We hire out camera equipment to wildlife photographers, vehicle inspectors and building surveyors. They need a small radio-driven, four-wheeled rover that carries a reflex camera where a person can't go.

1. Volume is 200 a year. Factory cost is to stay under 1,500 euro without the camera, with tooling spread over three years.
2. The usual camera, with battery grip and lens, weighs 1.7 kg and is 158 mm high. Its socket is 1/4-20 UNC, 6.5 mm deep.
3. The camera mount must hold up to 4 kg, centred 75 mm above the camera's base, in any position. No control may need more than 50 N.
4. The camera must pan all round, tilt 25 degrees every way, and lie over by 90 degrees in one direction.
5. The mount must also come off and fit our tripods (3/8-16 UNC).
6. The camera goes on and off without tools. No single knock may release it.
7. With the usual camera upright, the rover is at most 420 mm high, 420 mm wide and 400 mm long. It must turn round in a passage 550 mm wide.
8. It must clear a 35 mm stone, climb a 20 degree bank, and stand on a 25 degree slope facing any way, with the usual camera in any position.
9. It must reach 1 m/s and drive for an hour on level ground on one charge.
10. Without the camera it weighs at most 5.5 kg.
11. It works outdoors from 0 to 40 °C, in wet grass and splashes, and in dark crawl spaces. It is never submerged.
12. It must work with our 2.4 GHz handsets and 5.8 GHz monitors, show the driver the way ahead, and stop if the signal is lost.
13. It charges without being opened, from our 19 V adapters (5.5 x 2.1 mm plug).

The designer's answer:

**What the loads come to**

I allow 4.9 kg for the rover and its mount. That makes 6.6 kg with the usual camera and 8.9 kg with the heaviest. The 20 degree bank takes 6.6 x 9.81 x sin 20 = 22 N, plus a few newtons of rolling drag. The mount's worst case is 4 kg lying on its side. With its centre about 125 mm from the pivot, that is 39 N x 0.125 m = 4.9 N m.

**Turning in a 550 mm passage**

Steered front wheels on a 190 mm wheelbase, at 30 degrees of lock, turn at a radius of 190 / tan 30 = 329 mm. The outer wheel then sweeps a circle of about 1 m. Driving the two sides in opposite directions turns the rover on the spot, within its 491 mm diagonal over the tyres, and needs no linkage.

Skidding costs torque, so the 302 mm track is wider than the wheelbase. At a friction of 0.7 the scrub needs 65 x 0.7 x 95 / 151 = 29 N at the treads, or 0.48 N m a wheel. One motor a side would have to give 0.96 N m, above the 0.9 N m rating of a 36 mm gear motor, and would need belts. Four such motors do it directly.

**A box as wide as two motors**

Each motor is 96 mm long with its tags, so a pair back to back sets the box's 210 mm width. The 135 mm tyres put the axles at 67.5 mm. The floor passes just under the 36 mm gearboxes, with its underside at 47 mm.

Milling the box from solid would start with 25.2 x 21 x 6.2 cm, or 8.9 kg of aluminium, which the cost aim rules out. A moulded case would put a large tool on only 600 boxes. Folded sheet needs no special tool. Steel sheet of the same 2 mm would add about 1.8 kg and break the mass limit, so tub, side rails and lid are 5052 aluminium.

The M6 wall screws clamp only thin sheet and stretch little, so they run into self-locking clinch nuts.

**Easing the wheel load on the gearbox**

The wheel's middle is 48 mm from the gearbox face. The heaviest rover landing on one wheel gives 87 N x 48 mm = 4.2 N m there, before any shock. An aluminium axle tube therefore carries a 15 x 21 x 4 mm bearing 27.5 mm from the wheel's middle. The tube centres on the gearbox's boss. The bearing's seat is 0.1 mm oversize and filled with adhesive, so the shaft aligns the bearing before it sets. The overhang still puts up to 87 x 27.5 / 20.5 = 117 N on the gearbox's own bearing, which has to be checked against its rating.

An aluminium hub takes the drive from the shaft's flat to a 12 mm hexagon in the ABS rim. A natural rubber tyre over foam is the only springing.

**Holding 4 kg with one hand**

A ball gives every angle with one lock. A screw pressing straight on a 30 mm ball with about 1 kN would hold at best 2 x 1,000 x 0.12 x 0.015 = 3.6 N m, too little. Instead the screw drives a 20 degree wedge under a brass cup, which lifts the ball into the housing's lip. Both seats are steep, so they press harder than the lift itself. With 50 N on the lever, 20 mm out, I estimate 1.2 kN of lift and 5.7 N m of hold.

The ball is 7075 aluminium with a 9 mm stem. Where the stem leaves the ball, 39 N x 111 mm / 73 mm³ gives 59 MPa, low for this alloy. A 10 mm slot lets the stem drop to 90 degrees.

Opposite the lock, a knob presses a second wedge through a spring. Its collar meets the housing before the spring is solid, so it sets drag and can't lock the ball.

A 3/8-16 bolt comes up through the lid into a riser, which is its nut. The head screws onto the end that stands out, and onto a tripod just the same. A 90 x 90 x 3 mm plate spreads the load under the lid.

**A camera that one knock can't free**

A screw clamp would need several turns each time. Here a bevelled plate stays on the camera, hooks under a fixed lip and presses a trigger, and a sprung cam snaps against its other bevel. At its nominal position the cam needs a friction of only 0.17 to lock itself. A separate catch blocks the cam until it is turned through 130 degrees and held there while the cam's lever starts to move. A light spring then turns it home, and the closing cam pushes past it from behind.

**Power, sight and water**

Level driving takes about 2.6 A, so four fifths of a 5 Ah pack lasts 5 x 0.8 / 2.6 = 1.5 hours. The board is to limit the two motors on each side to 3.3 A together. Shared equally, that is 0.74 N m each, or 44 N at the treads. It is to ramp the motors up and down, and to bring them to rest in the same way when the signal stops.

A small video camera looks out through a polycarbonate window between two lamps. One whip antenna serves both radio bands. Foam under the lid is squeezed from 3 to 2 mm and an O-ring seals the window. The corner seams stay open to drain the box and vent the battery, and the board is to be varnished.

**Where tooling pays**

- Tub, rails, lid, bracket and strap are laser cut, and folded where needed. Bends have a 2 mm inside radius, and clinched parts supply the threads.
- Ball, cup, housing, hubs and screws are turned from bar. Platform, plate, cam and wedges are milled, with stock angles and round inside corners.
- Lever and knob are printed in nylon.
- Of the plastic and rubber parts, only the wheels repeat enough for moulds, at 2,400 in three years. The rim needs draft and side slides. The tyre is pressed round a loose core.
- Motors, bearings, battery, radios, switches, antenna and fasteners are bought.

**Order of assembly**

1. Press the clinched parts into the sheet, then fit the window, lamps, socket and switches.
2. Put motors, hubs and axle tubes on the rails while the bearing adhesive is wet, and screw the rails into the tub.
3. Fit antenna, board, radios and battery, and wire them.
4. Bolt the riser to the lid and close the lid on its foam.
5. Put the foam into the tyres, glue them to the rims and fit the wheels.
6. Put the ball into the housing from below, press on the platform with its trigger and sprung catch, then add cup, wedges, lock, drag and base.
7. Add plate and cam, hold the catch's finger clear while the cam's spring is fitted, wound and pinned, and screw the head on.

**Check against the brief**

- Cost: not costed, which has to be done, brakes included, before release. Folded sheet, bought drives and moulds for the wheels alone serve it.
- Hold 4 kg at 50 N: estimated 5.7 N m against 4.9 with the push 20 mm out on the lever. Wedges of 30 degrees would give only about 4.1 there, and a longer lever would strike the lid. The wedges and the cup's cone therefore slope at 20 degrees. At a friction of 0.12, a newton of lift then takes tan 26.8 + 0.12 = 0.63 N of push instead of tan 36.8 + 0.12 = 0.87, which gives 4.1 x 0.87 / 0.63 = 5.7 N m; hold and release are to be tested. So is the force on drag knob, catch and cam lever, which have the same 50 N limit.
- Aim: met for all-round pan and 25 degrees every way, and for 90 in the slot with the lens up. The stem's own stop is at 29, but there the platform's ear can touch the lock lever if that points up. The slot faces forward only if the bolt is set, before the riser is tightened, so that the head comes tight there. At the full drop the usual camera clears the lid only with its lens pointing up; with the lens sideways it stops at best a few degrees short. Whether the buyer needs that too is still to be asked; if so, riser and bolt must be taller.
- Threads: met. The camera screw stands out 4.5 mm, for a socket 6.5 mm deep. Taking the head off is to be tested, as its base must let go of the bolt before it lets go of the housing.
- Release: met for tools. The catch is a second lock; knocks are to be tested. A forgotten catch would leave only the cam, so a spring turns it home by itself and nothing holds it open. Its spring is weak, so that the cam's spring can push past it. Whether that always works is to be tested, and the thumb must press the lever home. Working catch and lever with one hand, while the other holds the camera, is to be tested too.
- Size: met, at 372 mm high and 368 wide against 420, and about 334 long against 400. Turning: met, 491 mm against 550. The brakes called for below may widen the rover to 420 mm at most, and it then still turns within 531 mm.
- Stone: met, with 45 mm under the floor screws before the tyres sink.
- Bank: the pull is enough, 44 N against about 25. Grip on wet grass is to be tested, as the bank needs a friction of tan 20 = 0.36, and standing on the 25 degree slope tan 25 = 0.47. A full-power start uphill can tip the rover backward. A hard stop can tip it forward, as with 4 kg upright that takes a friction of only tan 27 = 0.51. The board is therefore to take a full second between rest and full speed, up or down, whatever the driver does and also when the signal is lost. That is 1.3 m/s², or 0.13 g. On the bank, the usual camera in its worst position leaves tan 30 x cos 20 - sin 20 = 0.20 g before the rover tips.
- Slope: missed. It tips only at about 30 degrees in the worst camera position, estimated; to be tested. But there is no parking brake, so it may creep when it faces up or down the slope. Brakes on all four wheels that hold it there with the power off have still to be worked out. With the camera in its worst position, the upper wheels carry only (1 - tan 25 / tan 30) / 2 = 0.10 of the weight and grip little, so the two lower brakes must hold nearly all. Either pair can be the lower one. With the rover at its full 5.5 kg, each brake must therefore hold up to 7.2 x 9.81 x sin 25 x 0.0675 / 2 = 1.0 N m at its wheel, and must close only once the rover stands. The motors leave just 14 mm between their ends, so the box must be wider to take them. With 4 kg upright it tips at only about 27, and less with the camera leaning, so the instructions sent out with each rover keep cameras heavier than the usual one off slopes.
- Speed: 200 rpm at 12 V is 185 rpm at 11.1 V, and 185 rpm x 0.424 m = 1.3 m/s, if the motors hold that speed under load; to be tested.
- Running time: 1.5 hours calculated without the brakes; to be tested. For a full hour they may draw 5 x 0.8 - 2.6 = 1.4 A together, less what the pack loses at 0 °C, which has still to be worked out. With every motor at its limit it is about 35 minutes.
- Mass: estimated 4.9 kg without the brakes, which leaves 0.6 kg for them and the wider box; to be weighed.
- Splashes and temperature: to be tested. The unvented tyres swell and shrink with heat.
- Radio, view ahead and lamps: provided. Pairing with the handsets and monitors is to be tested, and so is stopping on signal loss, as the control software isn't written yet.
- Charging: provided, through the rear socket; the charger is to be tested. Changing the pack means removing twelve lid screws.

The wall nuts need trial under vibration. The lock lever's ribs may pass the lid by as little as 0.1 mm, less than a printed part's tolerance, so they must be cut back at the tip before release.

The model that follows doesn't have the brakes, and must not be released without them.

design.py (build123d, millimetres) builds the pieces and their assembly, and ends with product, the parts list, where each made piece names the folder of its shop programs. Its other words: bodies: what moves as one, the first standing still; joins: how the copies of a body hold; joints: a tree, each at 0 in the pose drawn; after: joints that move first; holds_by: the pair that keeps a setting, or hand, or load; stops: copies that meet at the end of a range; followers: pushed along until they touch; rolls: how it runs on the floor; springs: their two ends; cables: drawn only; order: each copy with the way it comes from, and how far; show: about six seconds of the product at work; comes_out: pulls right out; along: threaded on before the wire is fixed; carries: the load of its use; yearly: how many are made in a year; spec: the ratings, loads, sizes and flows of such a product; turn: leaves its place by turning. Part 1 of 3:

FILE: design.py
"""Radio-controlled four-wheel camera rover: folded aluminium box, skid steering, ball head with quick release."""
from copy import deepcopy
from math import acos, asin, atan2, cos, degrees, hypot, radians, sin, sqrt, tan

from build123d import *


# Box: heights of tub and rails count from the tub's underside
SHEET, BEND_R, RELIEF, CUT_PLAY = 2, 2, 2, 0.4
BOX_W, BOX_L, BOX_H, FACET, CLEARANCE = 210, 252, 62, 10, 47
FLANGE, SEAM = 15, 0.4
FOOT_L, FOOT_SCREWS = 152, (-60, 0, 60)  # the rail's bottom flange
TAB_L, TAB_H = 42, 18  # the rail's end tabs
TIE_X, TIE_Z = 72, 39.5  # M6 button screws in the end walls
LOCK_NUT_D, LOCK_NUT_H, LOCK_NUT_SHANK, LOCK_NUT_DENT = 11, 4, 0.9, (1.5, 2.5, 1)  # their self-locking clinch nuts
LID_L, LID_X, LID_Y, LID_PITCH = 234, 97, 110, 80
GASKET_T, GASKET_GAP, GASKET_W, GASKET_R, GASKET_HOLE = 3, 2, 13, 2, 5
M3, M4, M5, M6, STUD_HOLE, CLINCH_M3, CLINCH_M4, CLINCH_M6 = 3.4, 4.5, 5.5, 6.6, 10, 4.2, 5.4, 8.7  # holes
FLOOR_Z, LID_Z = CLEARANCE + SHEET, CLEARANCE + BOX_H + GASKET_GAP
END_SCREWS = [(x, y) for y in (-LID_Y, LID_Y) for x in (-LID_X, 0, LID_X)]
SIDE_SCREWS = [(x, y) for x in (-LID_X, LID_X) for y in (-LID_PITCH, 0, LID_PITCH)]
FLOOR_SCREWS = [(x, y) for x in (-LID_X, LID_X) for y in FOOT_SCREWS]

# Front and rear fittings
BEZEL_W, BEZEL_H, BEZEL_T, BEZEL_EDGE, BEZEL_Z = 60, 40, 9, 2, BOX_H / 2
BEZEL_BORE, BEZEL_FLARE, BEZEL_PITCH = 17, 2, (46, 28)
WINDOW_D, WINDOW_T, SEAT_D, SEAT_DEPTH, LENS_HOLE = 23.6, 2, 24, 3.6, 15
BRACKET_W, BRACKET_H, SHELF_W, SHELF_L, SHELF_DROP = 62, 38, 20, 16, 14
LAMP_X, LAMP_Z, LAMP_D, LAMP_H = 53, 26, 12, 6
LAMP_THREAD, LAMP_PITCH, LAMP_LAND, LAMP_NECK, LAMP_BORE, LAMP_BACK, LAMP_SEAT, LAMP_CONE = 10, 0.75, 0.8, 7, 5.1, 6, 2, 2
SWITCH_X, SWITCH_HOLE, ANTENNA_X, ANTENNA_HOLE, ANTENNA_LEAN = 70, 6.2, -92, 6.7, 6
SOCKET_Z, SOCKET_HOLE, CHARGE_LAMP_X = 41, 8.4, 25  # for the plug of a 19 V mains adapter, and the lamp that burns while it charges
LAMPS = [(-1, -LAMP_X, LAMP_Z), (-1, LAMP_X, LAMP_Z), (1, CHARGE_LAMP_X, SOCKET_Z)]  # end, x, z

# Drive
TYRE_D, WHEELBASE, TRACK = 135, 190, 302
AXLE_Z = TYRE_D / 2
MOTOR_D, GEARBOX_L, CAN_D, CAN_L, MOTOR_BOSS, MOTOR_PCD, MOTOR_TAP, MOTOR_TAGS = 36, 33, 35.8, 57, 22, 28, 7, 23.6  # 36 mm planetary gear motor
SHAFT_D, SHAFT_L, SHAFT_FLAT, FLAT_L = 8, 20, 7, 15
BEARING_BORE, BEARING_D, BEARING_W, BEARING_STEP, BEARING_LIP = 15, 21, 4, 17, 19.4  # ball bearing 6702 and its shoulders
TUBE_L, TUBE_LIP, PILOT_D, PILOT_L, KEY_HOLE, SLIP, BOND = 22, 1.5, 24, 1.8, 4, 0.03, 0.1
HUB_GAP, HUB_D, HUB_COLLAR, HUB_NECK, HUB_BORE, HUB_SET = 2, 20, 13.5, BEARING_BORE - SLIP, 18, 8
HEX, HEX_PLAY, HEX_L, HUB_TAP = 12, 0.2, 8, 14  # 12 mm model-car wheel hexagon
RIM_D, RIM_W, RIM_LIP, BEAD_D, BEAD_W, RIB_D, RIB_T = 68, 50, 2.5, 60, 6, 66, 1.8
BARREL_R, BARREL_OPEN, RING_R = 27.6, 28.2, 29
SPOKES, SPOKE_T, SPOKE_OUT, SPOKE_IN, PORT_AT, PORT, RIDGE_W, RIDGE_H = 6, 3, 21, 10, 25, (12.5, 9.3), 1.2, 0.8
BOSS_R, BOSS_TOP, BOSS_END, RECESS_R, WEB_Z, WEB_T = 9.5, 12.5, -3, 5.4, 4, 2.5
NUB_D, NUB_AT, NUB_ANGLE, DIMPLE_AT = 2.4, 31.4, 8, 7.5
LUGS, LUG_H, LUG_W, LUG_SWEEP, LUG_KNEE, LUG_FOOT = 22, 4.5, 10, 15, 27, (48, 33)
TYRE_WALL, CROWN_R, CROWN_ANGLE, SHOULDER_R, SIDE_R, SIDE_ANGLE = 2, 62, 20, 16, 12, 60
FOAM_D, FOAM_W, BEAD_GRIP = 118, 40, 0.4
BEARING_AT = TUBE_L - TUBE_LIP - BEARING_W
HUB_L = TRACK / 2 + WEB_Z - BOX_W / 2 - HUB_GAP

# Electrics
BOARD_W, BOARD_L, BOARD_T, BOARD_Y, BOARD_PITCH, STANDOFF_H = 110, 70, 1.6, -30, (100, 60), 8
BATTERY, BATTERY_Y, CUSHION_T, CUSHION_GAP = (138, 47, 37), 45, 3, 2
STRAP_FOOT, STRAP_LIP, STRAP_LIP_L, STRAP_X = 18, 14, 100, 80.5
RADIO, RADIO_X, TAPE_T, EYE, DIPLEXER, DIPLEXER_Y = (22, 36, 10), 73, 1, 19, (22, 20, 8), 5
PLUGS = {  # the board's connectors: place of the first pin, pitch, pins
    "battery": (-5, 28, -5, 2), "main": (24, 30, 2.5, 2), "charge": (36, 30, 2.5, 2), "receiver": (-50, 19, 2.5, 4),
    "charge lamp": (47, 3, 2.5, 2), "thermistor": (47, -5, 2.5, 2), "lamp 1": (47, -13, 2.5, 2), "lamp 2": (47, -21, 2.5, 2),
    "light": (36, -30, 2.5, 2), "video": (26, -30, 2.5, 2), **{f"motor {n}": (x, -29.5, 3.96, 2) for n, x in enumerate((-43.5, -33.5, -3.5, 6.5), 1)}}

# Turned pieces: chamfer, lead-in, thread relief, interference of a knurl, running clearance
EDGE, LEAD_IN, RUNOUT, UNDERCUT, PRESS, RUN = 0.7, 0.5, 2, 0.7, 0.06, 0.05

# Riser and ball head
STUD_D, STUD_PITCH, STUD_L = 9.525, 25.4 / 16, 31.75  # 3/8-16 UNC tripod thread
RISER_D, RISER_H, NOTCH_W, NOTCH_H, NOTCH_IN, NOTCH_ANGLE = 30, 11, 6, 6, 9, -112
BACKING, BACKING_T, WASHER_T = 90, 3, 2.4
BASE_D, BASE_T, BASE_THREAD, BASE_PITCH, SPIGOT_H = 40, 2.5, 32, 1, 7
SPANNER_AT, SPANNER_HOLE = 11, 4  # for a pin spanner
HOUSING_D, HOUSING_FOOT, HOUSING_TOP, HOUSING_H, BELLY_Z, DOME_R, MOUTH_D, FLARE, SLOT_W = 43, 38, 40.5, 53.5, 4, 12, 22, 30, 10
DENT_D, DENT_Z, DENT_IN, RELIEF_OVER = 6, 42, 18, 0.2
BALL_D, BALL_Z, BALL_FLAT, BALL_PLAY, STEM_D, STEM_TOP, STEM_SEAT, STEM_TAP = 30, 37.5, 10, 0.15, 9, 34, 8, 12
CUP_H, CUP_Z, CUP_CONE, CUP_HOLE, CUP_POCKET, CUP_DEPTH, CUP_RELIEF, CUP_FLOOR = 14.5, 17, 6, 11, 14.5, 2, 23, 5
WEDGE, WEDGE_IN, WEDGE_OUT, WEDGE_W, POCKET_D, POCKET_DEPTH = 20, 8, 13, 10, 7, 1.5
SCREW_D, SCREW_Z, SCREW_PITCH, DOG_D, DOG_L, DRIVE_HEX, DRIVE_L, SPINDLE_D, SPINDLE_L = 8, 13.5, 1, 6.5, 3.5, 10, 4, 6, 14
DRAG_D, DRAG_AT, DRAG_SHANK, DRAG_BORE, GRIP_D, GRIP_L, GRIP_PLAY = 10, 15.5, 7.5, 14.5, 12, 12, 0.3
LEVER_R, LEVER_TIP, LEVER_L, LEVER_T, LEVER_AT, LEVER_ANGLE, NECK_D, NECK_L = 13, 5, 21, 18, 27, 27, 16, 3
BUTTON_D, BUTTON_T = 14.5, 3
SLEEVE_D, LEVER_WEB, LEVER_PULL, LEVER_PLAY = 9, 3, 4.5, 0.5
KNOB_D, KNOB_L, KNOB_FLUTES = 19, 15, 12
RISER_Z = LID_Z + SHEET
HOUSING_Z = RISER_Z + RISER_H + BASE_T
RAMP = tan(radians(WEDGE))
LIP_Z = BALL_Z + sqrt(BALL_D ** 2 - MOUTH_D ** 2) / 2
SEAT_Z = LIP_Z - sqrt((BALL_D + BALL_PLAY) ** 2 - MOUTH_D ** 2) / 2  # the seat's centre lies so that the ball bears on the lip
SCREW_AT = WEDGE_OUT - POCKET_DEPTH
DRIVE_Z = LEVER_AT - NECK_L - SCREW_AT
SCREW_L = DRIVE_Z + DRIVE_L + SPINDLE_L
SLEEVE_L = SPINDLE_L - LEVER_WEB - LEVER_PULL

# Quick release: heights count from the deck
DECK_W, DECK_BACK, DECK_FRONT, DECK_T, KEEL_RUN, KEEL_ANGLE = 46, 27, 22, 3.8, 15, 30
LIP_H, BEVEL, PLATE_W, PLATE_L, PLATE_T, PLATE_BEVEL, PAD_T = 4.5, 30, 52, 42, 9, 5, 2
PLATE_RECESS, RECESS_DEPTH, PEG_X, PEG_SLOT, PIN_D, PIN_HOLE, PIN_L, PIN_OUT = 20, 5, 17, (3.4, 8, 2.5), 3, 2.98, 8, 2
CAM_R, CAM_THROW, CAM_PHASE, CAM_H, CAM_OPEN, CAM_OVER = 10, 4.5, 58, 3, 120, 19
ARM_T, ARM_TIP, ARM_R, PADDLE_AT, PADDLE_DROP, STOP_AT = 6, (40, -2), 3, 27, 7, 7
CAP_D, CAP_H, CAP_BORE, CAP_FLOOR, CAP_PLAY, CAP_EDGE, DISC_D, DISC_H = 21, 12.5, 18, 4, 0.2, 1.5, 13, 1
PIVOT_D, PIVOT_PLAY, PIVOT_END, PIVOT_TOP, CROSS_D, CROSS_L, CROSS_ANGLE = 6, 0.08, 5, 8.5, 2, 20, -45
COIL_D, COIL_WIRE, COIL_TURNS, COIL_PITCH, COIL_BEND, COIL_LEG, LEG_HOLE = 16, 1, 5, 1.1, 1.6, 3, 1.4
TRIGGER_AT, TRIGGER_ANGLE, TRIGGER_D, TRIGGER_RISE, TRIGGER_L, TRIGGER_BORE, WELL_D, WELL_BORE, WELL_L, WELL_WALL = 15.5, 46, 6, 4.5, 10, 4.2, 9, 7, 10.5, 1.5
CATCH_AT, CATCH_ANGLE, TOOTH, CATCH_D, CATCH_H, CATCH_FLOOR, CATCH_SHANK, CATCH_TIP, CATCH_END = 19, -22, (17, -4), 7, 2.8, 0.6, 4, 3, 6.5
BARREL_D, BARREL_H, BARREL_GAP, FINGER_Z, FINGER_L = 11, 13.5, 0.2, 3, 18
CURL_D, CURL_WIRE, CURL_TURNS, CURL_PITCH, CURL_BEND, CURL_LEG, CURL_HOLE, GROOVE_IN, GROOVE_OUT = 7, 0.4, 6, 0.45, 0.8, 1.5, 0.8, 5, 9  # the catch's spring and its groove
CAMERA_THREAD, CAMERA_PITCH, CAMERA_TIP = 6.35, 25.4 / 20, 4.5  # 1/4-20 UNC camera screw
CLIP_BORE, CLIP_D, CLIP_T, CLIP_Z = 5, 11, 0.7, PLATE_T - RECESS_DEPTH + 0.2  # its DIN 6799 clip
KEEL_H = KEEL_RUN * tan(radians(KEEL_ANGLE))
CENTRE_Z = HOUSING_Z + BALL_Z
DECK_Z = CENTRE_Z + STEM_TOP - STEM_SEAT + KEEL_H + DECK_T
CAMERA_Z = DECK_Z + PLATE_T + PAD_T
SLOPE = tan(radians(BEVEL))
PIVOT_Y = -(PLATE_L / 2 - CAM_H * SLOPE + CAM_R + CAM_THROW * sin(radians(CAM_PHASE)))
LEG_AT = [(-COIL_D / 2, COIL_BEND), (-COIL_D / 2, -COIL_BEND)]  # lower and upper leg, from the pivot
CURL_H = CURL_TURNS * CURL_PITCH
GROOVE_DEPTH = CURL_H + 2 * CURL_BEND - BARREL_GAP
LENS_Z, LENS_Y, RING_AT = 87, -37, Location((-81, 9, 125), (-15, -25, 0))

COILS = {  # compression springs: outside, wire, active coils, free and fitted length
    "Cup spring": (14, 1.4, 3, 17.5, CUP_Z + CUP_DEPTH - SPIGOT_H),
    "Drag spring": (6.8, 1.2, 10, 24.5, DRAG_AT + DRAG_BORE - SCREW_AT),
    "Lever spring": (11.5, 0.7, 4, 20, SPINDLE_L - LEVER_WEB),
    "Trigger spring": (4, 0.4, 10, 16.5, WELL_L - WELL_WALL)}

UP, DOWN = (Align.CENTER, Align.CENTER, Align.MIN), (Align.CENTER, Align.CENTER, Align.MAX)
CUT = Mode.SUBTRACT


def polar(r, angle, y=0):
    return r * cos(radians(angle)), y + r * sin(radians(angle))


def grid(w, h, y=0):
    return [(a * w / 2, y + b * h / 2) for a in (-1, 1) for b in (-1, 1)]


def outline(points):
    """A face through (x, y) or (x, y, corner radius)."""
    with BuildSketch() as face:
        Polygon(*[p[:2] for p in points], align=None)
        for p in points:
            if len(p) == 3:
                fillet(face.vertices().sort_by_distance((*p[:2], 0))[0], p[2])
    return face.sketch


def folded(points):
    """The section of a bent sheet, from the corners of its middle line."""
    with BuildSketch() as section:
        with BuildLine():
            FilletPolyline(*points, radius=BEND_R + SHEET / 2)
        trace(line_width=SHEET)
    return section.sketch


def teardrop(centre, r, tip, tip_r):
    """Two circles joined by their tangents."""
    way = Vector(*tip) - Vector(*centre)
    turn = degrees(acos((r - tip_r) / way.length))
    left, right = (way.normalized().rotate(Axis.Z, a) for a in (turn, -turn))
    a, b, way = Vector(*centre), Vector(*tip), way.normalized()
    with BuildSketch() as drop:
        with BuildLine():
            ThreePointArc(a + left * r, a - way * r, a + right * r)
            Line(a + right * r, b + right * tip_r)
            ThreePointArc(b + right * tip_r, b + way * tip_r, b + left * tip_r)
            Line(b + left * tip_r, a + left * r)
        make_face()
    return drop.sketch


# ---------------------------------------------------------------- box

def end_profile(inset):
    """The four corners (y, z) of the box's rear end, from the floor up."""
    y, facet = BOX_L / 2 - inset, FACET - inset * (2 - sqrt(2))
    return [(y - facet, inset), (y, inset + facet), (y, BOX_H - inset - facet), (y - facet, BOX_H - inset)]


TUB_LINE = [*end_profile(SHEET / 2), (BOX_L / 2 - FACET - FLANGE, BOX_H - SHEET / 2)]
BOARD_SCREWS, STRAP_SCREWS = grid(*BOARD_PITCH, BOARD_Y), [(-STRAP_X, BATTERY_Y), (STRAP_X, BATTERY_Y)]
TIES = [(x, TIE_Z, M6) for x in (-TIE_X, TIE_X)]
FLOOR_HOLES = [(*p, M3) for p in FLOOR_SCREWS] + [(*p, CLINCH_M3) for p in BOARD_SCREWS + STRAP_SCREWS]
LAMP_HOLES = [(x, z, LAMP_THREAD + CUT_PLAY) for _, x, z in LAMPS]
FRONT_HOLES = [*TIES, (0, BEZEL_Z, LENS_HOLE), *LAMP_HOLES[:2]]
BEZEL_SCREWS = grid(*BEZEL_PITCH, BEZEL_Z)
REAR_HOLES = [*TIES, (0, SOCKET_Z, SOCKET_HOLE), (ANTENNA_X, TIE_Z, ANTENNA_HOLE), LAMP_HOLES[2]]
SWITCH_PLANES = [Plane((x, (BOX_L - FACET) / 2, BOX_H - FACET / 2), (1, 0, 0), (0, 1, 1)) for x in (-SWITCH_X, SWITCH_X)]


def make_tub():
    """Floor, both end walls and their top flanges, folded from one sheet."""
    with BuildPart() as tub:
        with BuildSketch(Plane.YZ):
            add(folded([(-y, z) for y, z in TUB_LINE[::-1]] + TUB_LINE))
        extrude(amount=BOX_W / 2, both=True)
        for plane, holes in ((Plane.XY, FLOOR_HOLES), (Plane.XY.offset(BOX_H), [(*p, CLINCH_M3) for p in END_SCREWS]),
                             (Plane.XZ.offset(BOX_L / 2), FRONT_HOLES + [(*p, M4) for p in BEZEL_SCREWS]),
                             (Plane.XZ.offset(-BOX_L / 2), REAR_HOLES), *[(p, [(0, 0, SWITCH_HOLE)]) for p in SWITCH_PLANES]):
            with BuildSketch(plane):
                for x, y, d in holes:
                    with Locations((x, y)):
                        Circle(d / 2)
            extrude(amount=SHEET, both=True, mode=CUT)
    return tub.part


RAIL_TOP_L = BOX_L - 2 * (FACET + FLANGE) - 1
TAB_HOLES = [(BOX_W / 2 - TIE_X, CLINCH_M6), (BOX_W / 2 + ANTENNA_X, ANTENNA_HOLE + 0.3)]


def rail_web():
    """The flat part of a rail, up to where its bends begin, with a relief beside each, and windows for the axle tubes' pilots and screws."""
    bend, tab = BEND_R + SHEET, BOX_L / 2 - SHEET
    low, lower, upper, high = end_profile(SHEET + SEAM)
    foot, top, z0, z1 = FOOT_L / 2, RAIL_TOP_L / 2, TIE_Z - TAB_H / 2, TIE_Z + TAB_H / 2
    half = [(foot, SHEET + bend), (foot, SHEET + bend + 1), (foot + RELIEF, SHEET + bend + 1), (foot + RELIEF, low[1]), low, lower,
            (lower[0], z0 - RELIEF), (tab - bend - 1, z0 - RELIEF), (tab - bend - 1, z0), (tab - bend, z0),
            (tab - bend, z1), (tab - bend - 1, z1), (tab - bend - 1, z1 + RELIEF), (upper[0], z1 + RELIEF), upper, high,
            (top + RELIEF, high[1]), (top + RELIEF, BOX_H - bend - 1), (top, BOX_H - bend - 1), (top, BOX_H - bend)]
    with BuildSketch() as web:
        add(outline(half + [(-y, z) for y, z in half[::-1]]))
        with Locations(*[(end * WHEELBASE / 2, AXLE_Z - CLEARANCE) for end in (-1, 1)]):
            Circle((PILOT_D + CUT_PLAY) / 2, mode=CUT)
            for angle in (45, 135):
                SlotCenterToCenter(MOTOR_PCD, M3, rotation=angle, mode=CUT)
    return web.sketch


def make_rail():
    """Side wall that carries two motors; its outer face is x = 0."""
    mid, bend, tab = SHEET / 2, BEND_R + SHEET, BOX_L / 2 - SHEET
    with BuildPart() as rail:
        with BuildSketch(Plane.YZ):
            add(rail_web())
        extrude(amount=-SHEET)
        for z, way, length in ((SHEET, 1, FOOT_L), (BOX_H, -1, RAIL_TOP_L)):
            with BuildSketch(Plane.XZ):
                add(folded([(-mid, z + way * (bend + 1)), (-mid, z + way * mid), (-FLANGE, z + way * mid)]))
            extrude(amount=length / 2, both=True)
        for way in (-1, 1):
            with BuildSketch(Plane.XY.offset(TIE_Z)):
                add(folded([(-mid, way * (tab - bend - 1)), (-mid, way * (tab - mid)), (-TAB_L, way * (tab - mid))]))
            extrude(amount=TAB_H / 2, both=True)
        for x, d in TAB_HOLES:
            with Locations(Plane.XZ * Pos(-x, TIE_Z)):
                Hole(d / 2)
        for z, places in ((SHEET, FOOT_SCREWS), (BOX_H, (-LID_PITCH, 0, LID_PITCH))):
            with Locations(*[(LID_X - BOX_W / 2, y, z) for y in places]):
                Cylinder(CLINCH_M3 / 2, 2 * SHEET, mode=CUT)
    return rail.part


def make_lid():
    with BuildPart() as lid:
        with BuildSketch():
            RectangleRounded(BOX_W, LID_L, 2)
            Circle(STUD_HOLE / 2, mode=CUT)
            with Locations(*END_SCREWS, *SIDE_SCREWS):
                Circle(M3 / 2, mode=CUT)
        extrude(amount=SHEET)
    return lid.part

def make_gasket():
    """Self-adhesive closed-cell foam frame, squeezed by a third until the lid seats on its spacers."""
    with BuildPart() as gasket:
        with BuildSketch():
            RectangleRounded(2 * LID_X + GASKET_W, 2 * LID_Y + GASKET_W, GASKET_R)
            RectangleRounded(2 * LID_X - GASKET_W, 2 * LID_Y - GASKET_W, GASKET_R, mode=CUT)
            with Locations(*END_SCREWS, *SIDE_SCREWS):
                Circle(GASKET_HOLE / 2, mode=CUT)
        extrude(amount=GASKET_T)
    return gasket.part


def make_bezel():
    with BuildPart() as bezel:
        Box(BEZEL_W, BEZEL_H, BEZEL_T, align=UP)
        chamfer(bezel.edges().group_by(Axis.Z)[-1], BEZEL_EDGE)
        with Locations((0, 0, BEZEL_T)):
            CounterSinkHole(BEZEL_BORE / 2, BEZEL_BORE / 2 + BEZEL_FLARE, counter_sink_angle=90)
            with GridLocations(*BEZEL_PITCH, 2, 2):
                Hole(M4 / 2)
        Cylinder(SEAT_D / 2, SEAT_DEPTH, align=UP, mode=CUT)  # seat of window and O-ring
    return bezel.part


def make_window():
    with BuildPart() as window:
        Cylinder(WINDOW_D / 2, WINDOW_T, align=UP)
    return window.part


def bracket_plate():
    """The bracket's upright part, notched for its shelf."""
    start = -SHELF_DROP + BEND_R
    with BuildSketch() as plate:
        RectangleRounded(BRACKET_W, BRACKET_H, 2)
        with Locations((0, start + 1)):
            Rectangle(SHELF_W + 2 * RELIEF, BRACKET_H, align=(Align.CENTER, Align.MAX), mode=CUT)
            Rectangle(SHELF_W, 1, align=(Align.CENTER, Align.MAX))
    return plate.sketch

def make_bracket():
    """Takes the bezel's screws behind the front wall, and carries the driving camera on its shelf."""
    with BuildPart() as bracket:
        with BuildSketch(Plane.XZ):
            add(bracket_plate())
            Circle(LENS_HOLE / 2, mode=CUT)
            with GridLocations(*BEZEL_PITCH, 2, 2):
                Circle(CLINCH_M4 / 2, mode=CUT)
        extrude(amount=-SHEET)
        with BuildSketch(Plane.YZ):
            add(folded([(SHEET / 2, BEND_R + 1 - SHELF_DROP), (SHEET / 2, -SHELF_DROP - SHEET / 2), (SHELF_L, -SHELF_DROP - SHEET / 2)]))
        extrude(amount=SHELF_W / 2, both=True)
    return bracket.part


def make_lamp_holder():
    """Takes a 5 mm LED from behind; the cone is its reflector."""
    with BuildPart() as holder:
        Cylinder(LAMP_D / 2, LAMP_H, align=UP)
        chamfer(holder.edges().group_by(Axis.Z)[-1], EDGE)
        Cylinder(LAMP_THREAD / 2, LAMP_LAND, align=DOWN)  # centres it in the wall
        Cylinder(LAMP_THREAD / 2 - UNDERCUT, RUNOUT, align=DOWN)
        with Locations((0, 0, -RUNOUT)):
            Cylinder(LAMP_THREAD / 2, LAMP_NECK - RUNOUT, align=DOWN)
        chamfer(holder.edges().group_by(Axis.Z)[0], EDGE)
        with Locations((0, 0, -LAMP_SEAT)):
            Cylinder(LAMP_BACK / 2, LAMP_NECK, align=DOWN, mode=CUT)
        with Locations((0, 0, LAMP_H)):
            CounterSinkHole(LAMP_BORE / 2, LAMP_BORE / 2 + LAMP_CONE, counter_sink_angle=90)
    return holder.part


STRAP_IN = (BATTERY[0] + 1, BATTERY[1] + 1, BATTERY[2] + CUSHION_GAP)
STRAP_W = STRAP_IN[1] - 2 * BEND_R


def make_strap():
    """Holds the battery down; legs and lips keep it from sliding."""
    x, y, z = STRAP_IN[0] / 2 + SHEET / 2, STRAP_IN[1] / 2 + SHEET / 2, STRAP_IN[2] + SHEET / 2
    half = [(x, z), (x, SHEET / 2), (STRAP_IN[0] / 2 + STRAP_FOOT, SHEET / 2)]
    with BuildPart() as strap:
        with BuildSketch(Plane.XZ):
            add(folded([(-a, b) for a, b in half[::-1]] + half))
        extrude(amount=STRAP_W / 2, both=True)
        with BuildSketch(Plane.YZ):
            add(folded([(-y, z - STRAP_LIP), (-y, z), (y, z), (y, z - STRAP_LIP)]))
        extrude(amount=STRAP_LIP_L / 2, both=True)
        with GridLocations(2 * STRAP_X, 0, 2, 1):
            Hole(M3 / 2)
    return strap.part


def make_cushion():
    """Foam between strap and battery."""
    with BuildPart() as cushion:
        with BuildSketch():
            RectangleRounded(STRAP_LIP_L, STRAP_W - 5, 2)
        extrude(amount=CUSHION_T)
    return cushion.part


def make_board():
    """Fuses, charger, relay, regulator, controller and an H-bridge for each side."""
    with BuildPart() as board:
        with BuildSketch():
            Rectangle(BOARD_W, BOARD_L)
            with GridLocations(*BOARD_PITCH, 2, 2):
                Circle(1.6, mode=CUT)
        extrude(amount=BOARD_T)
    return board.part


# ---------------------------------------------------------------- wheels: z points outward from the tyre's middle

def make_axle_tube():
    """Reaches through the rail to centre on the gearbox's boss; the wheel's bearing seats against its lip, and is bonded once the shaft has aligned it."""
    with BuildPart() as tube:
        Cylinder(MOTOR_D / 2, TUBE_L, align=UP)
        chamfer(tube.edges().group_by(Axis.Z)[-1], EDGE)
        Cylinder(PILOT_D / 2, PILOT_L, align=DOWN)
        Hole(BEARING_LIP / 2)
        with Locations((0, 0, BEARING_AT)):
            Cylinder((MOTOR_BOSS + SLIP) / 2, TUBE_L, align=DOWN, mode=CUT)
            Cone((MOTOR_BOSS + SLIP) / 2, (BEARING_D + BOND) / 2, EDGE, align=UP, mode=CUT)
            Cylinder((BEARING_D + BOND) / 2, BEARING_W, align=UP, mode=CUT)
        with PolarLocations(MOTOR_PCD / 2, 4, 45):
            Hole(M3 / 2)
        with Locations(Plane.YZ * Pos(0, HUB_GAP + HUB_SET)):
            Cylinder(KEY_HOLE / 2, MOTOR_D, align=DOWN, mode=CUT)  # faces the floor: drains, and lets the key reach the set screw
    return tube.part


def make_hub():
    with BuildPart() as hub:
        Cylinder(HUB_D / 2, HUB_COLLAR, align=UP)
        chamfer(hub.edges().filter_by(GeomType.CIRCLE), EDGE)
        Cylinder(BEARING_STEP / 2, BEARING_AT - HUB_GAP, align=UP)  # shoulder of the bearing's inner ring
        Cylinder(HUB_NECK / 2, HUB_L - HEX_L, align=UP)
        chamfer(hub.edges().group_by(Axis.Z)[-1], LEAD_IN)
        with BuildSketch(Plane.XY.offset(HUB_L)):
            RegularPolygon((HEX - HEX_PLAY) / 2, 6, major_radius=False)
        extrude(amount=-HEX_L)
        Cylinder(SHAFT_D / 2, HUB_BORE, align=UP, mode=CUT)
        with Locations((0, 0, HUB_L)):
            Hole(2.5, HUB_TAP)  # M5 wheel screw
        with Locations(Plane.YZ * Pos(0, HUB_SET)):
            Cylinder(2.5, HUB_D, align=UP, mode=CUT)  # M5 set screw
    return hub.part


WAIST = (BARREL_R, SPOKE_OUT - 2)  # the barrel is narrowest where the mould parts


def make_rim():
    side, bead, lip, rib = RIM_W / 2, BEAD_D / 2, RIM_W / 2 - RIM_LIP, RIM_W / 2 - RIM_LIP - BEAD_W
    channel = [(RIM_D / 2, side, 0.8), (RIM_D / 2, lip + 0.1), (bead, lip), (bead, rib), (RIB_D / 2, rib - 0.1), (RIB_D / 2, rib - RIB_T + 0.1), (bead, rib - RIB_T)]
    dish = outline([(BOSS_R - 1, SPOKE_IN), (bead - 1.5, SPOKE_OUT), (bead - 1.5, SPOKE_OUT - SPOKE_T), (BOSS_R - 1, SPOKE_IN - SPOKE_T)])
    with BuildPart() as rim:
        with BuildSketch(Plane.XZ), Locations((0, RIDGE_H)):  # a ridge round each port
            add(dish)
        revolve()
        with BuildSketch():
            with PolarLocations(PORT_AT, SPOKES, 180 / SPOKES):
                Ellipse(PORT[0] + RIDGE_W, PORT[1] + RIDGE_W)
        extrude(amount=side, mode=Mode.INTERSECT)
        with BuildSketch(Plane.XZ):  # dished spokes
            add(dish)
        revolve()
        with BuildSketch():
            with PolarLocations(PORT_AT, SPOKES, 180 / SPOKES):
                Ellipse(*PORT)
        extrude(amount=side, mode=CUT)
        with BuildSketch(Plane.XZ):  # barrel with two bead channels, and the boss
            add(outline([(BARREL_OPEN, -side), *[(p[0], -p[1], *p[2:]) for p in channel], *channel[::-1], (RING_R, side), WAIST]))
            add(outline([(M5 / 2, BOSS_END), (BOSS_R - 0.3, BOSS_END), (BOSS_R, SPOKE_IN - 1), (BOSS_R - 0.1, BOSS_TOP), (RECESS_R + 0.1, BOSS_TOP), (RECESS_R, WEB_Z + WEB_T), (M5 / 2, WEB_Z + WEB_T)]))
        revolve()
        with BuildSketch(Plane.XY.offset(WEB_Z)):
            RegularPolygon(HEX / 2, 6, major_radius=False)
        extrude(amount=BOSS_END - WEB_Z, taper=-0.5, mode=CUT)
        with Locations((0, 0, side)), PolarLocations(0, SPOKES), Locations(polar(NUB_AT, NUB_ANGLE), polar(NUB_AT, -NUB_ANGLE)):
            Cone(NUB_D / 2, NUB_D / 2 - 0.2, 1.2, align=UP)  # mock bolt heads
        with Locations((0, 0, BOSS_TOP)), PolarLocations(DIMPLE_AT, SPOKES, 180 / SPOKES):
            Cone(0.9, 1.1, 4, align=DOWN, mode=CUT)
        with Locations((0, 0, -side)), PolarLocations(NUB_AT, SPOKES, 15):
            Cone(1.5, 1.3, 1, align=UP, mode=CUT)
    return rim.part


def tyre_section(inset, radius=TYRE_D / 2 - LUG_H):
    """All that lies inside the carcass, inset from its outer face, down to the axis."""
    with BuildSketch() as section:
        with BuildLine():
            crown = JernArc((radius - inset, 0), (0, 1), CROWN_R - inset, CROWN_ANGLE)
            shoulder = JernArc(crown @ 1, crown % 1, SHOULDER_R - inset, 90 - CROWN_ANGLE)
            wall = JernArc(shoulder @ 1, shoulder % 1, SIDE_R - inset, SIDE_ANGLE)
            bead = RIM_W / 2 - RIM_LIP - (TYRE_WALL if inset else 0)
            toe = (RIM_D / 2 + 0.2 + inset / 2, bead)
            Polyline(wall @ 1, toe, (0, bead), (0, 0), crown @ 0)
        make_face()
        mirror(about=Plane.XZ)
    return section.sketch


def make_lug():
    """One tread bar: it slants over the crown, and runs straight down the shoulder."""
    with BuildPart() as tread:
        with BuildSketch(Plane.XZ):
            with BuildLine():
                crown = JernArc((AXLE_Z, 0), (0, 1), CROWN_R + LUG_H, degrees(asin(LUG_KNEE / (CROWN_R + LUG_H))))
                Polyline(crown @ 1, LUG_FOOT, (RIM_D / 2, LUG_FOOT[1]), (RIM_D / 2, 0), crown @ 0)
            make_face()
            add(tyre_section(TYRE_WALL / 2), mode=CUT)
        revolve()
    half = [(LUG_FOOT[0], 0.3 * LUG_W, 2.5), (AXLE_Z - 2 * LUG_H, 0.6 * LUG_W), (AXLE_Z + LUG_H, 0.12 * LUG_W)]
    slant = Vector(*polar(AXLE_Z, LUG_SWEEP), -LUG_KNEE - 1) - Vector(AXLE_Z, 0)
    with BuildPart() as lug:
        with BuildSketch(Plane.XY.offset(LUG_KNEE)) as bar:
            add(outline(half + [(p[0], -p[1], *p[2:]) for p in half[::-1]]))
        extrude(amount=LUG_KNEE)
        extrude(bar.sketch, slant.length, dir=slant.normalized())
        add(tread.part, mode=Mode.INTERSECT)
    return lug.part


def make_tyre_core():
    """The room inside the tyre; the beads fill the rim's channels, and are stretched onto them."""
    with BuildPart() as core:
        with BuildSketch(Plane.XZ):
            add(tyre_section(TYRE_WALL))
            with GridLocations(0, RIM_W - 2 * RIM_LIP - BEAD_W, 1, 2):
                Rectangle(RIB_D, BEAD_W, mode=CUT)
        revolve()
        Cylinder((BEAD_D - BEAD_GRIP) / 2, RIM_W - 2 * RIM_LIP)
    return core.part


def make_tyre(hollow=True):
    """A thin carcass with staggered chevron lugs."""
    lugs = [lug := make_lug(), lug.mirror(Plane.XY)]
    with BuildPart() as tyre:
        with BuildSketch(Plane.XZ):
            add(tyre_section(0))
        revolve()
        if hollow:
            add(make_tyre_core(), mode=CUT)
        add([deepcopy(lugs[k % 2]).rotate(Axis.Z, k * 180 / LUGS) for k in range(2 * LUGS)])
    return tyre.part


def make_tyre_foam():
    with BuildPart() as foam:
        Cylinder(FOAM_D / 2, FOAM_W)
        Hole(RIB_D / 2)
    return foam.part


# ---------------------------------------------------------------- riser and ball head

def make_backing():
    """Spreads the head's load under the lid."""
    with BuildPart() as backing:
        with BuildSketch():
            RectangleRounded(BACKING, BACKING, 10)
            Circle(STUD_HOLE / 2, mode=CUT)
        extrude(amount=BACKING_T)
    return backing.part


def make_riser():
    """The nut of the head bolt: it clamps the lid, and the head's base is screwed down tight on it."""
    with BuildPart() as riser:
        Cylinder(RISER_D / 2, RISER_H, align=UP)
        Hole(STUD_D / 2)
        with BuildSketch():  # notch for a hook spanner
            SlotCenterPoint((RISER_D / 2, 0), (NOTCH_IN + NOTCH_W / 2, 0), NOTCH_W)
        extrude(amount=NOTCH_H, mode=CUT)
    return riser.part


def make_base():
    with BuildPart() as base:
        Cylinder(BASE_D / 2, BASE_T, align=DOWN)
        chamfer(base.edges().filter_by(GeomType.CIRCLE), EDGE)
        Cylinder(BASE_THREAD / 2 - UNDERCUT, RUNOUT, align=UP)
        with Locations((0, 0, RUNOUT)):
            Cylinder(BASE_THREAD / 2, SPIGOT_H - RUNOUT, align=UP)
        chamfer(base.edges().group_by(Axis.Z)[-1], EDGE)
        Hole(STUD_D / 2)
        with Locations((0, 0, -BASE_T)), PolarLocations(SPANNER_AT, 2, 90):
            Cylinder(SPANNER_HOLE / 2, SPANNER_HOLE, align=UP, mode=CUT)
    return base.part


HOUSING_OUTSIDE = [(MOUTH_D / 2 - 4, HOUSING_H), (HOUSING_TOP / 2, HOUSING_H, DOME_R), (HOUSING_D / 2, BELLY_Z, 8), (HOUSING_FOOT / 2, 0)]
MOUTH = [(MOUTH_D / 2 + (z - LIP_Z) * tan(radians(FLARE)), z) for z in (HOUSING_H, LIP_Z - 2)]


def make_housing():
    bore = (BALL_D + BALL_PLAY) / 2
    with BuildPart() as housing:
        with BuildSketch(Plane.XZ):
            add(outline([(0, HOUSING_H), *HOUSING_OUTSIDE, (0, 0)]))
            Rectangle(bore, SEAT_Z, align=Align.MIN, mode=CUT)
            with Locations((0, SEAT_Z)):
                Circle(bore, mode=CUT)
            add(outline([(0, HOUSING_H), *MOUTH, (0, BALL_Z)]), mode=CUT)
            Rectangle(BASE_THREAD / 2, SPIGOT_H, align=Align.MIN, mode=CUT)
            with Locations((0, SPIGOT_H)):
                Rectangle(BASE_THREAD / 2 + RELIEF_OVER, RUNOUT, align=Align.MIN, mode=CUT)
        revolve()
        with BuildSketch(Plane.XZ):  # the stem drops into this slot
            SlotCenterPoint((0, HOUSING_H), (0, BALL_Z), SLOT_W)
        extrude(amount=HOUSING_D, mode=CUT)
        with Locations(Plane.YZ * Pos(0, SCREW_Z)):
            Cylinder(SCREW_D / 2, HOUSING_D, align=DOWN, mode=CUT)
            Cylinder(DRAG_D / 2, HOUSING_D, align=UP, mode=CUT)
        with Locations(Plane.YZ * Pos(0, DENT_Z, -DENT_IN)):
            Cylinder(DENT_D / 2, DENT_D, align=DOWN, mode=CUT)
    return housing.part


def make_ball():
    """The stem's knurled end is pressed into the platform, which bears on its flanks."""
    with BuildPart() as ball:
        Sphere(BALL_D / 2, rotation=(0, 0, 90))
        split(bisect_by=Plane.XY.offset(-sqrt(BALL_D ** 2 - BALL_FLAT ** 2) / 2))
        Cylinder((STEM_D + PRESS) / 2, STEM_TOP, align=UP)
        with Locations((0, 0, STEM_TOP)):
            Hole(2, STEM_TAP)  # M4
    return ball.part


def make_cup():
    """Lifted against the ball by the two wedges."""
    with BuildPart() as cup:
        with BuildSketch(Plane.XZ):
            add(outline([(0, 0), (BALL_D / 2 - CUP_CONE, 0), (BALL_D / 2, CUP_CONE * RAMP), (BALL_D / 2, CUP_H), (0, CUP_H)]))
        revolve()
        with Locations((0, 0, CUP_FLOOR)):
            Cylinder(CUP_RELIEF / 2, CUP_H, align=UP, mode=CUT)  # only the steep rim of the seat bears
        with Locations((0, 0, BALL_Z - CUP_Z)):
            Sphere(BALL_D / 2, mode=CUT)
        Hole(CUP_HOLE / 2)
        Cylinder(CUP_POCKET / 2, CUP_DEPTH, align=UP, mode=CUT)
    return cup.part


def wedge_height(r):
    return CUP_Z + (r - BALL_D / 2 + CUP_CONE) * RAMP


def make_wedge():
    """Slides on the base, greased, and bears on the cup's cone with its whole face; the origin is the housing's."""
    with BuildPart() as wedge:
        with BuildSketch(Plane.XZ):
            add(outline([(WEDGE_IN - 1, SPIGOT_H), (BALL_D / 2, SPIGOT_H), *[(r, wedge_height(r)) for r in (BALL_D / 2, WEDGE_IN - 1)]]))
        revolve()
        with Locations(((WEDGE_IN + WEDGE_OUT) / 2, 0)):
            Box(WEDGE_OUT - WEDGE_IN, WEDGE_W, BALL_Z, align=UP, mode=Mode.INTERSECT)
        with Locations(Plane.YZ * Pos(0, SCREW_Z, WEDGE_OUT)):
            Hole(POCKET_D / 2, POCKET_DEPTH)
    return wedge.part


def make_coil(name):
    """A compression spring, drawn as a tube of its fitted length."""
    outside, wire, _, _, length = COILS[name]
    with BuildPart() as spring:
        Cylinder(outside / 2, length, align=UP)
        Hole(outside / 2 - wire)
    return spring.part


def make_clamp_screw():
    """M8 x 1, greased: its dog point pushes a wedge, and the lever sits on its hexagon and slides out along its spindle."""
    with BuildPart() as screw:
        Cylinder(DOG_D / 2, DRIVE_Z, align=UP)
        with Locations((0, 0, DOG_L)):
            Cylinder(SCREW_D / 2, DRIVE_Z - RUNOUT - DOG_L, align=UP)
        chamfer(screw.edges().filter_by(GeomType.CIRCLE).group_by(Axis.Z)[1].sort_by(SortBy.RADIUS)[-1], LEAD_IN)
        with BuildSketch(Plane.XY.offset(DRIVE_Z)):
            RegularPolygon(DRIVE_HEX / 2, 6, major_radius=False)
        extrude(amount=DRIVE_L)
        Cylinder((SPINDLE_D + PRESS) / 2, SCREW_L, align=UP)
    return screw.part


def make_drag_screw():
    """M10 x 1: pushes the other wedge through the spring in its bore, and its knurled collar meets the housing before the spring is solid."""
    with BuildPart() as screw:
        Cylinder(DRAG_D / 2, DRAG_SHANK - RUNOUT, align=UP)
        chamfer(screw.edges().group_by(Axis.Z)[0], LEAD_IN)
        Cylinder(DRAG_D / 2 - UNDERCUT, DRAG_SHANK, align=UP)
        with Locations((0, 0, DRAG_SHANK)):
            Cylinder(GRIP_D / 2, GRIP_L, align=UP)
        Cylinder(POCKET_D / 2, DRAG_BORE, align=UP, mode=CUT)
    return screw.part


def make_lock_lever():
    """Pulls out against its spring, off the screw's hexagon, to be reset."""
    drop = teardrop((0, 0), LEVER_R, (LEVER_L, 0), LEVER_TIP)
    with BuildPart() as lever:
        extrude(drop, LEVER_T, dir=(0, 0, 1))
        fillet(lever.edges().group_by(Axis.Z)[-1], 2)
        with BuildSketch():  # grip ribs on both flanks and round the tip
            edge = drop.wire()
            with Locations(*[p for k in range(36) if (p := edge @ (k / 36)).X > -5]):
                Circle(0.9)
        extrude(amount=LEVER_T - 2.5, mode=CUT)
        Cylinder(NECK_D / 2, NECK_L, align=DOWN)
        with Locations((0, 0, LEVER_T)):
            CounterBoreHole((SPINDLE_D + LEVER_PLAY) / 2, (BUTTON_D + LEVER_PLAY) / 2, LEVER_T + NECK_L - DRIVE_L - LEVER_WEB)
        with BuildSketch(Plane.XY.offset(-NECK_L)):
            RegularPolygon((DRIVE_HEX + GRIP_PLAY) / 2, 6, major_radius=False)
        extrude(amount=DRIVE_L, mode=CUT)
    return lever.part


def make_lever_button():
    """Pressed on the clamp screw's spindle: it backs the lever's spring, and its sleeve ends the lever's pull."""
    with BuildPart() as button:
        Cylinder(BUTTON_D / 2, BUTTON_T, align=UP)
        chamfer(button.edges().group_by(Axis.Z)[-1], EDGE)
        Cylinder(SLEEVE_D / 2, SLEEVE_L, align=DOWN)
        Cylinder(SPINDLE_D / 2, SLEEVE_L, align=DOWN, mode=CUT)
    return button.part

def make_drag_knob():
    with BuildPart() as knob:
        Cylinder(KNOB_D / 2, KNOB_L, align=UP)
        fillet(knob.edges().group_by(Axis.Z)[-1], 2)
        with Locations((0, 0, 3)), PolarLocations(KNOB_D / 2, KNOB_FLUTES, 15):
            Cylinder(1.2, KNOB_L, align=UP, mode=CUT)
        Cylinder(NECK_D / 2, NECK_L, align=DOWN)
        with BuildSketch(Plane.XY.offset(DRAG_AT + DRAG_SHANK + GRIP_L - LEVER_AT)):  # epoxy keys into these flutes and the screw's knurl
            Circle((GRIP_D + GRIP_PLAY) / 2)
            with PolarLocations((GRIP_D + GRIP_PLAY) / 2, 4):
                Circle(0.8)
        extrude(amount=-GRIP_L, mode=CUT)
    return knob.part


# ---------------------------------------------------------------- quick release

CATCH_XY, TRIGGER_XY = polar(CATCH_AT, CATCH_ANGLE, PIVOT_Y), polar(TRIGGER_AT, TRIGGER_ANGLE, PIVOT_Y)
FINGER_R = hypot(FINGER_L, PIN_D) / 2  # one end of the finger meets the spring cap when the catch is shut, the other when it is open
FINGER_STOP = degrees(acos((CATCH_AT ** 2 + FINGER_R ** 2 - CAP_D ** 2 / 4) / (2 * CATCH_AT * FINGER_R)) + atan2(PIN_D, FINGER_L))

FINGER_ANGLE, CATCH_OPEN = CATCH_ANGLE - FINGER_STOP, 180 - 2 * FINGER_STOP
CURL_END = (Pos(*CATCH_XY) * Rot(0, 0, FINGER_ANGLE) * Pos(-CURL_D / 2, -CURL_BEND)).position  # the upper leg of the catch's spring
DECK_FITS = [(0, PIVOT_Y, PIVOT_D), (*TRIGGER_XY, TRIGGER_D), (*CATCH_XY, CATCH_SHANK), (PEG_X, 0, PIN_HOLE)]
DECK_MID = (DECK_BACK - DECK_FRONT) / 2
STOP_W, STOP_DEPTH, SINK_D = PIN_D + 1, PIN_OUT + 0.3, 9.4
STOP_ENDS = (CAM_PHASE - CAM_OPEN + degrees(0.5 / STOP_AT), CAM_PHASE + CAM_OVER)


def deck_outline():
    """The deck with its ear for cam and catch."""
    x, ear, tip = DECK_W / 2, CAP_D / 2, CATCH_XY[1] - BARREL_D / 2
    return outline([(x, DECK_BACK, 2), (-x, DECK_BACK, 2), (-x, -DECK_FRONT, 2), (-ear, -DECK_FRONT, 4.5), (-ear, tip, ear),
                    (x, tip, BARREL_D / 2)])


def make_platform():
    root = PLATE_L / 2
    with BuildPart() as platform:
        extrude(deck_outline(), DECK_T, dir=(0, 0, -1))
        with BuildSketch(Plane.XY.offset(-DECK_T)), Locations((0, DECK_MID)):
            Rectangle(DECK_W, DECK_BACK + DECK_FRONT)
        with BuildSketch(Plane.XY.offset(-DECK_T - KEEL_H)), Locations((0, DECK_MID)):
            Rectangle(DECK_W - 2 * KEEL_RUN, DECK_BACK + DECK_FRONT - 2 * KEEL_RUN)
        loft()
        with BuildSketch(Plane.YZ):  # fixed lip
            add(outline([(root, 0), (DECK_BACK, 0), (DECK_BACK, LIP_H), (root - LIP_H * SLOPE, LIP_H)]))
        extrude(amount=DECK_W / 2, both=True)
        extrude(deck_outline(), 20, both=True, mode=Mode.INTERSECT)
        with Locations((0, 0, -DECK_T - KEEL_H)):  # seats of the stem, the trigger's well and the catch spring's leg
            Cylinder(STEM_D / 2, STEM_SEAT, align=UP, mode=CUT)
        with Locations((*TRIGGER_XY, -WELL_WALL)):
            Cylinder(WELL_D / 2, WELL_L, align=DOWN, mode=CUT)
        with Locations((0, 0, -DECK_T)), Locations(CURL_END):
            Cylinder(CURL_HOLE / 2, CURL_LEG + 0.5, align=UP, mode=CUT)
        with BuildSketch():  # the cam's stop pin runs here
            SlotArc(CenterArc((0, PIVOT_Y), STOP_AT, STOP_ENDS[0], STOP_ENDS[1] - STOP_ENDS[0], mode=Mode.PRIVATE), STOP_W)
        extrude(amount=-STOP_DEPTH, mode=CUT)
        CounterSinkHole(M4 / 2, SINK_D / 2, counter_sink_angle=90)
        for x, y, d in (*DECK_FITS, (LEG_AT[1][0], PIVOT_Y + LEG_AT[1][1], LEG_HOLE)):
            with Locations((x, y)):
                Hole(d / 2)
    return platform.part


def cam_outline():
    return teardrop(polar(CAM_THROW, CAM_PHASE), CAM_R, ARM_TIP, ARM_R)


CAM_PINS = [(polar(STOP_AT, CAM_PHASE), -PIN_OUT), (polar(*TOOTH), CATCH_FLOOR + 0.4)]  # stop pin and the catch's tooth, with their lower ends


def make_cam_lever():
    """A self-locking eccentric cone wedges the plate down: the spring snaps it shut, and the thumb presses it home; the origin is on the pivot, at the deck."""
    with BuildPart() as cam:
        with BuildSketch(Plane.XY.offset(-PADDLE_DROP)):
            add(cam_outline())
        extrude(amount=PADDLE_DROP + CAM_H + ARM_T)
        with Locations((PADDLE_AT, 0, CAM_H)):
            Box(50, 50, 20, align=(Align.MAX, Align.CENTER, Align.MAX), mode=CUT)
        with Locations(polar(CAM_THROW, CAM_PHASE)):
            Cone(CAM_R - CAM_H * SLOPE, CAM_R, CAM_H, align=UP)
        Cylinder(PIVOT_END / 2, CAM_H + ARM_T, align=UP, mode=CUT)
        for place, z in CAM_PINS:
            with Locations((*place, z)):
                Cylinder(PIN_HOLE / 2, CAM_H + ARM_T - z, align=UP, mode=CUT)
    return cam.part


CAP_Z = -DECK_T - CAP_PLAY - CAP_H
CROSS = Pos(0, 0, CAP_FLOOR / 2) * Rot(0, 0, CROSS_ANGLE) * Rot(0, 90, 0)  # the pin through cap and pivot


def make_cam_pivot():
    """Hardened, with a ground journal; its knurled end is pressed into the lever."""
    with BuildPart() as pivot:
        Cylinder((PIVOT_D - PIVOT_PLAY) / 2, DISC_H - CAP_Z, align=DOWN)
        Cylinder((PIVOT_END + PRESS) / 2, PIVOT_TOP, align=UP)
        with Locations(Pos(0, 0, CAP_Z) * CROSS):
            Hole(CROSS_D / 2)
    return pivot.part


def make_spring_cap():
    """Slides home on the pivot with both legs of the spring in their holes, and is then wound up and pinned."""
    with BuildPart() as cap:
        Cylinder(CAP_D / 2, CAP_H, align=UP)
        fillet(cap.edges().group_by(Axis.Z)[0], CAP_EDGE)
        Cylinder(DISC_D / 2, DISC_H, align=DOWN)
        with Locations((0, 0, CAP_H)):
            CounterBoreHole(PIVOT_D / 2, CAP_BORE / 2, CAP_H - CAP_FLOOR)
        with Locations(LEG_AT[0]):
            Hole(LEG_HOLE / 2)
        with Locations(CROSS):
            Hole(CROSS_D / 2)
    return cap.part


COIL_H = COIL_TURNS * COIL_PITCH
COIL_Z = CAP_Z + (CAP_FLOOR + CAP_H + CAP_PLAY - COIL_H) / 2


def make_torsion_spring(d, thick, high, bend, leg):
    """Swings the cam or the catch shut; its coils are drawn as a ring."""
    with BuildPart() as spring:
        with Locations((0, 0, high / 2)):
            Cylinder((d + thick) / 2 + 0.02, high + thick + 0.04)
            Hole((d - thick) / 2 - 0.02)
        for z, way in ((0, -1), (high, 1)):
            x, y = -d / 2, -way * bend
            with BuildLine():
                FilletPolyline((x, y, z + way * (bend + leg)), (x, y, z), (x, way * 0.2, z), radius=bend)
            with BuildSketch(Plane((x, y, z + way * (bend + leg)))):
                Circle(thick / 2)
            sweep()
    return spring.part


def make_trigger():
    """Rises into the cam's way when the plate is lifted, and holds it open until the plate presses it down again."""
    with BuildPart() as trigger:
        Cylinder((TRIGGER_D - RUN) / 2, TRIGGER_L, align=DOWN)
        chamfer(trigger.edges().group_by(Axis.Z)[-1], LEAD_IN)
        with Locations((0, 0, -TRIGGER_L)):
            Cylinder(WELL_BORE / 2 - RUN, TRIGGER_L - TRIGGER_RISE - WELL_WALL, align=UP)
            Cylinder(TRIGGER_BORE / 2, TRIGGER_L - WELL_WALL, align=UP, mode=CUT)
    return trigger.part


def make_trigger_well():
    """Knurled, and pressed into the deck from below."""
    with BuildPart() as well:
        Cylinder((WELL_D + PRESS) / 2, WELL_L, align=DOWN)
        Hole(WELL_BORE / 2, WELL_L - WELL_WALL)
    return well.part


def make_catch():
    """A half-moon that stands in the way of the cam's tooth until its flat is turned to face it."""
    with BuildPart() as catch:
        Cylinder(CATCH_D / 2, CATCH_H, align=UP)
        with Locations((0, 0, CATCH_FLOOR)):
            Box(CATCH_D, CATCH_D, CATCH_H, align=(Align.CENTER, Align.MAX, Align.MIN), mode=CUT)
        Cylinder((CATCH_SHANK - RUN) / 2, DECK_T + BARREL_GAP, align=DOWN)
        Cylinder((CATCH_TIP + PRESS) / 2, DECK_T + BARREL_GAP + CATCH_END, align=DOWN)
    return catch.part


def make_catch_barrel():
    with BuildPart() as barrel:
        Cylinder(BARREL_D / 2, BARREL_H, align=UP)
        chamfer(barrel.edges().group_by(Axis.Z)[0], EDGE)
        with Locations((0, 0, BARREL_H)):
            Hole(CATCH_TIP / 2, CATCH_END + 1)
        with BuildSketch(Plane.XY.offset(BARREL_H)):  # groove of its spring, which is wound a sixth of a turn before the barrel is pressed on
            Circle(GROOVE_OUT / 2)
            Circle(GROOVE_IN / 2, mode=CUT)
        extrude(amount=-GROOVE_DEPTH, mode=CUT)
        with Locations((-CURL_D / 2, CURL_BEND, BARREL_H)):
            Hole(CURL_HOLE / 2, GROOVE_DEPTH + CURL_LEG + 0.5)
        with Locations(Plane.YZ * Pos(0, FINGER_Z)):
            Hole(PIN_HOLE / 2)
    return barrel.part


PLATE_TOP = PLATE_L - 2 * PLATE_BEVEL * SLOPE


def make_plate():
    with BuildPart() as plate:
        with BuildSketch(Plane.YZ):
            add(outline([(-PLATE_L / 2, 0), (PLATE_L / 2, 0), (PLATE_TOP / 2, PLATE_BEVEL), (PLATE_TOP / 2, PLATE_T), (-PLATE_TOP / 2, PLATE_T), (-PLATE_TOP / 2, PLATE_BEVEL)]))
        extrude(amount=PLATE_W / 2, both=True)
        Hole(M6 / 2)
        Cylinder(PLATE_RECESS / 2, RECESS_DEPTH, align=UP, mode=CUT)
        with BuildSketch(), GridLocations(2 * PEG_X, 0, 2, 1):  # the deck's peg keeps the plate from sliding out sideways, either way round
            SlotOverall(PEG_SLOT[1], PEG_SLOT[0], rotation=90)
        extrude(amount=PEG_SLOT[2], mode=CUT)
    return plate.part


def make_pad():
    with BuildPart() as pad:
        with BuildSketch():
            RectangleRounded(PLATE_W - 4, PLATE_TOP - 4, 2)
            Circle(CLIP_D / 2 + 1, mode=CUT)
        extrude(amount=PAD_T)
    return pad.part
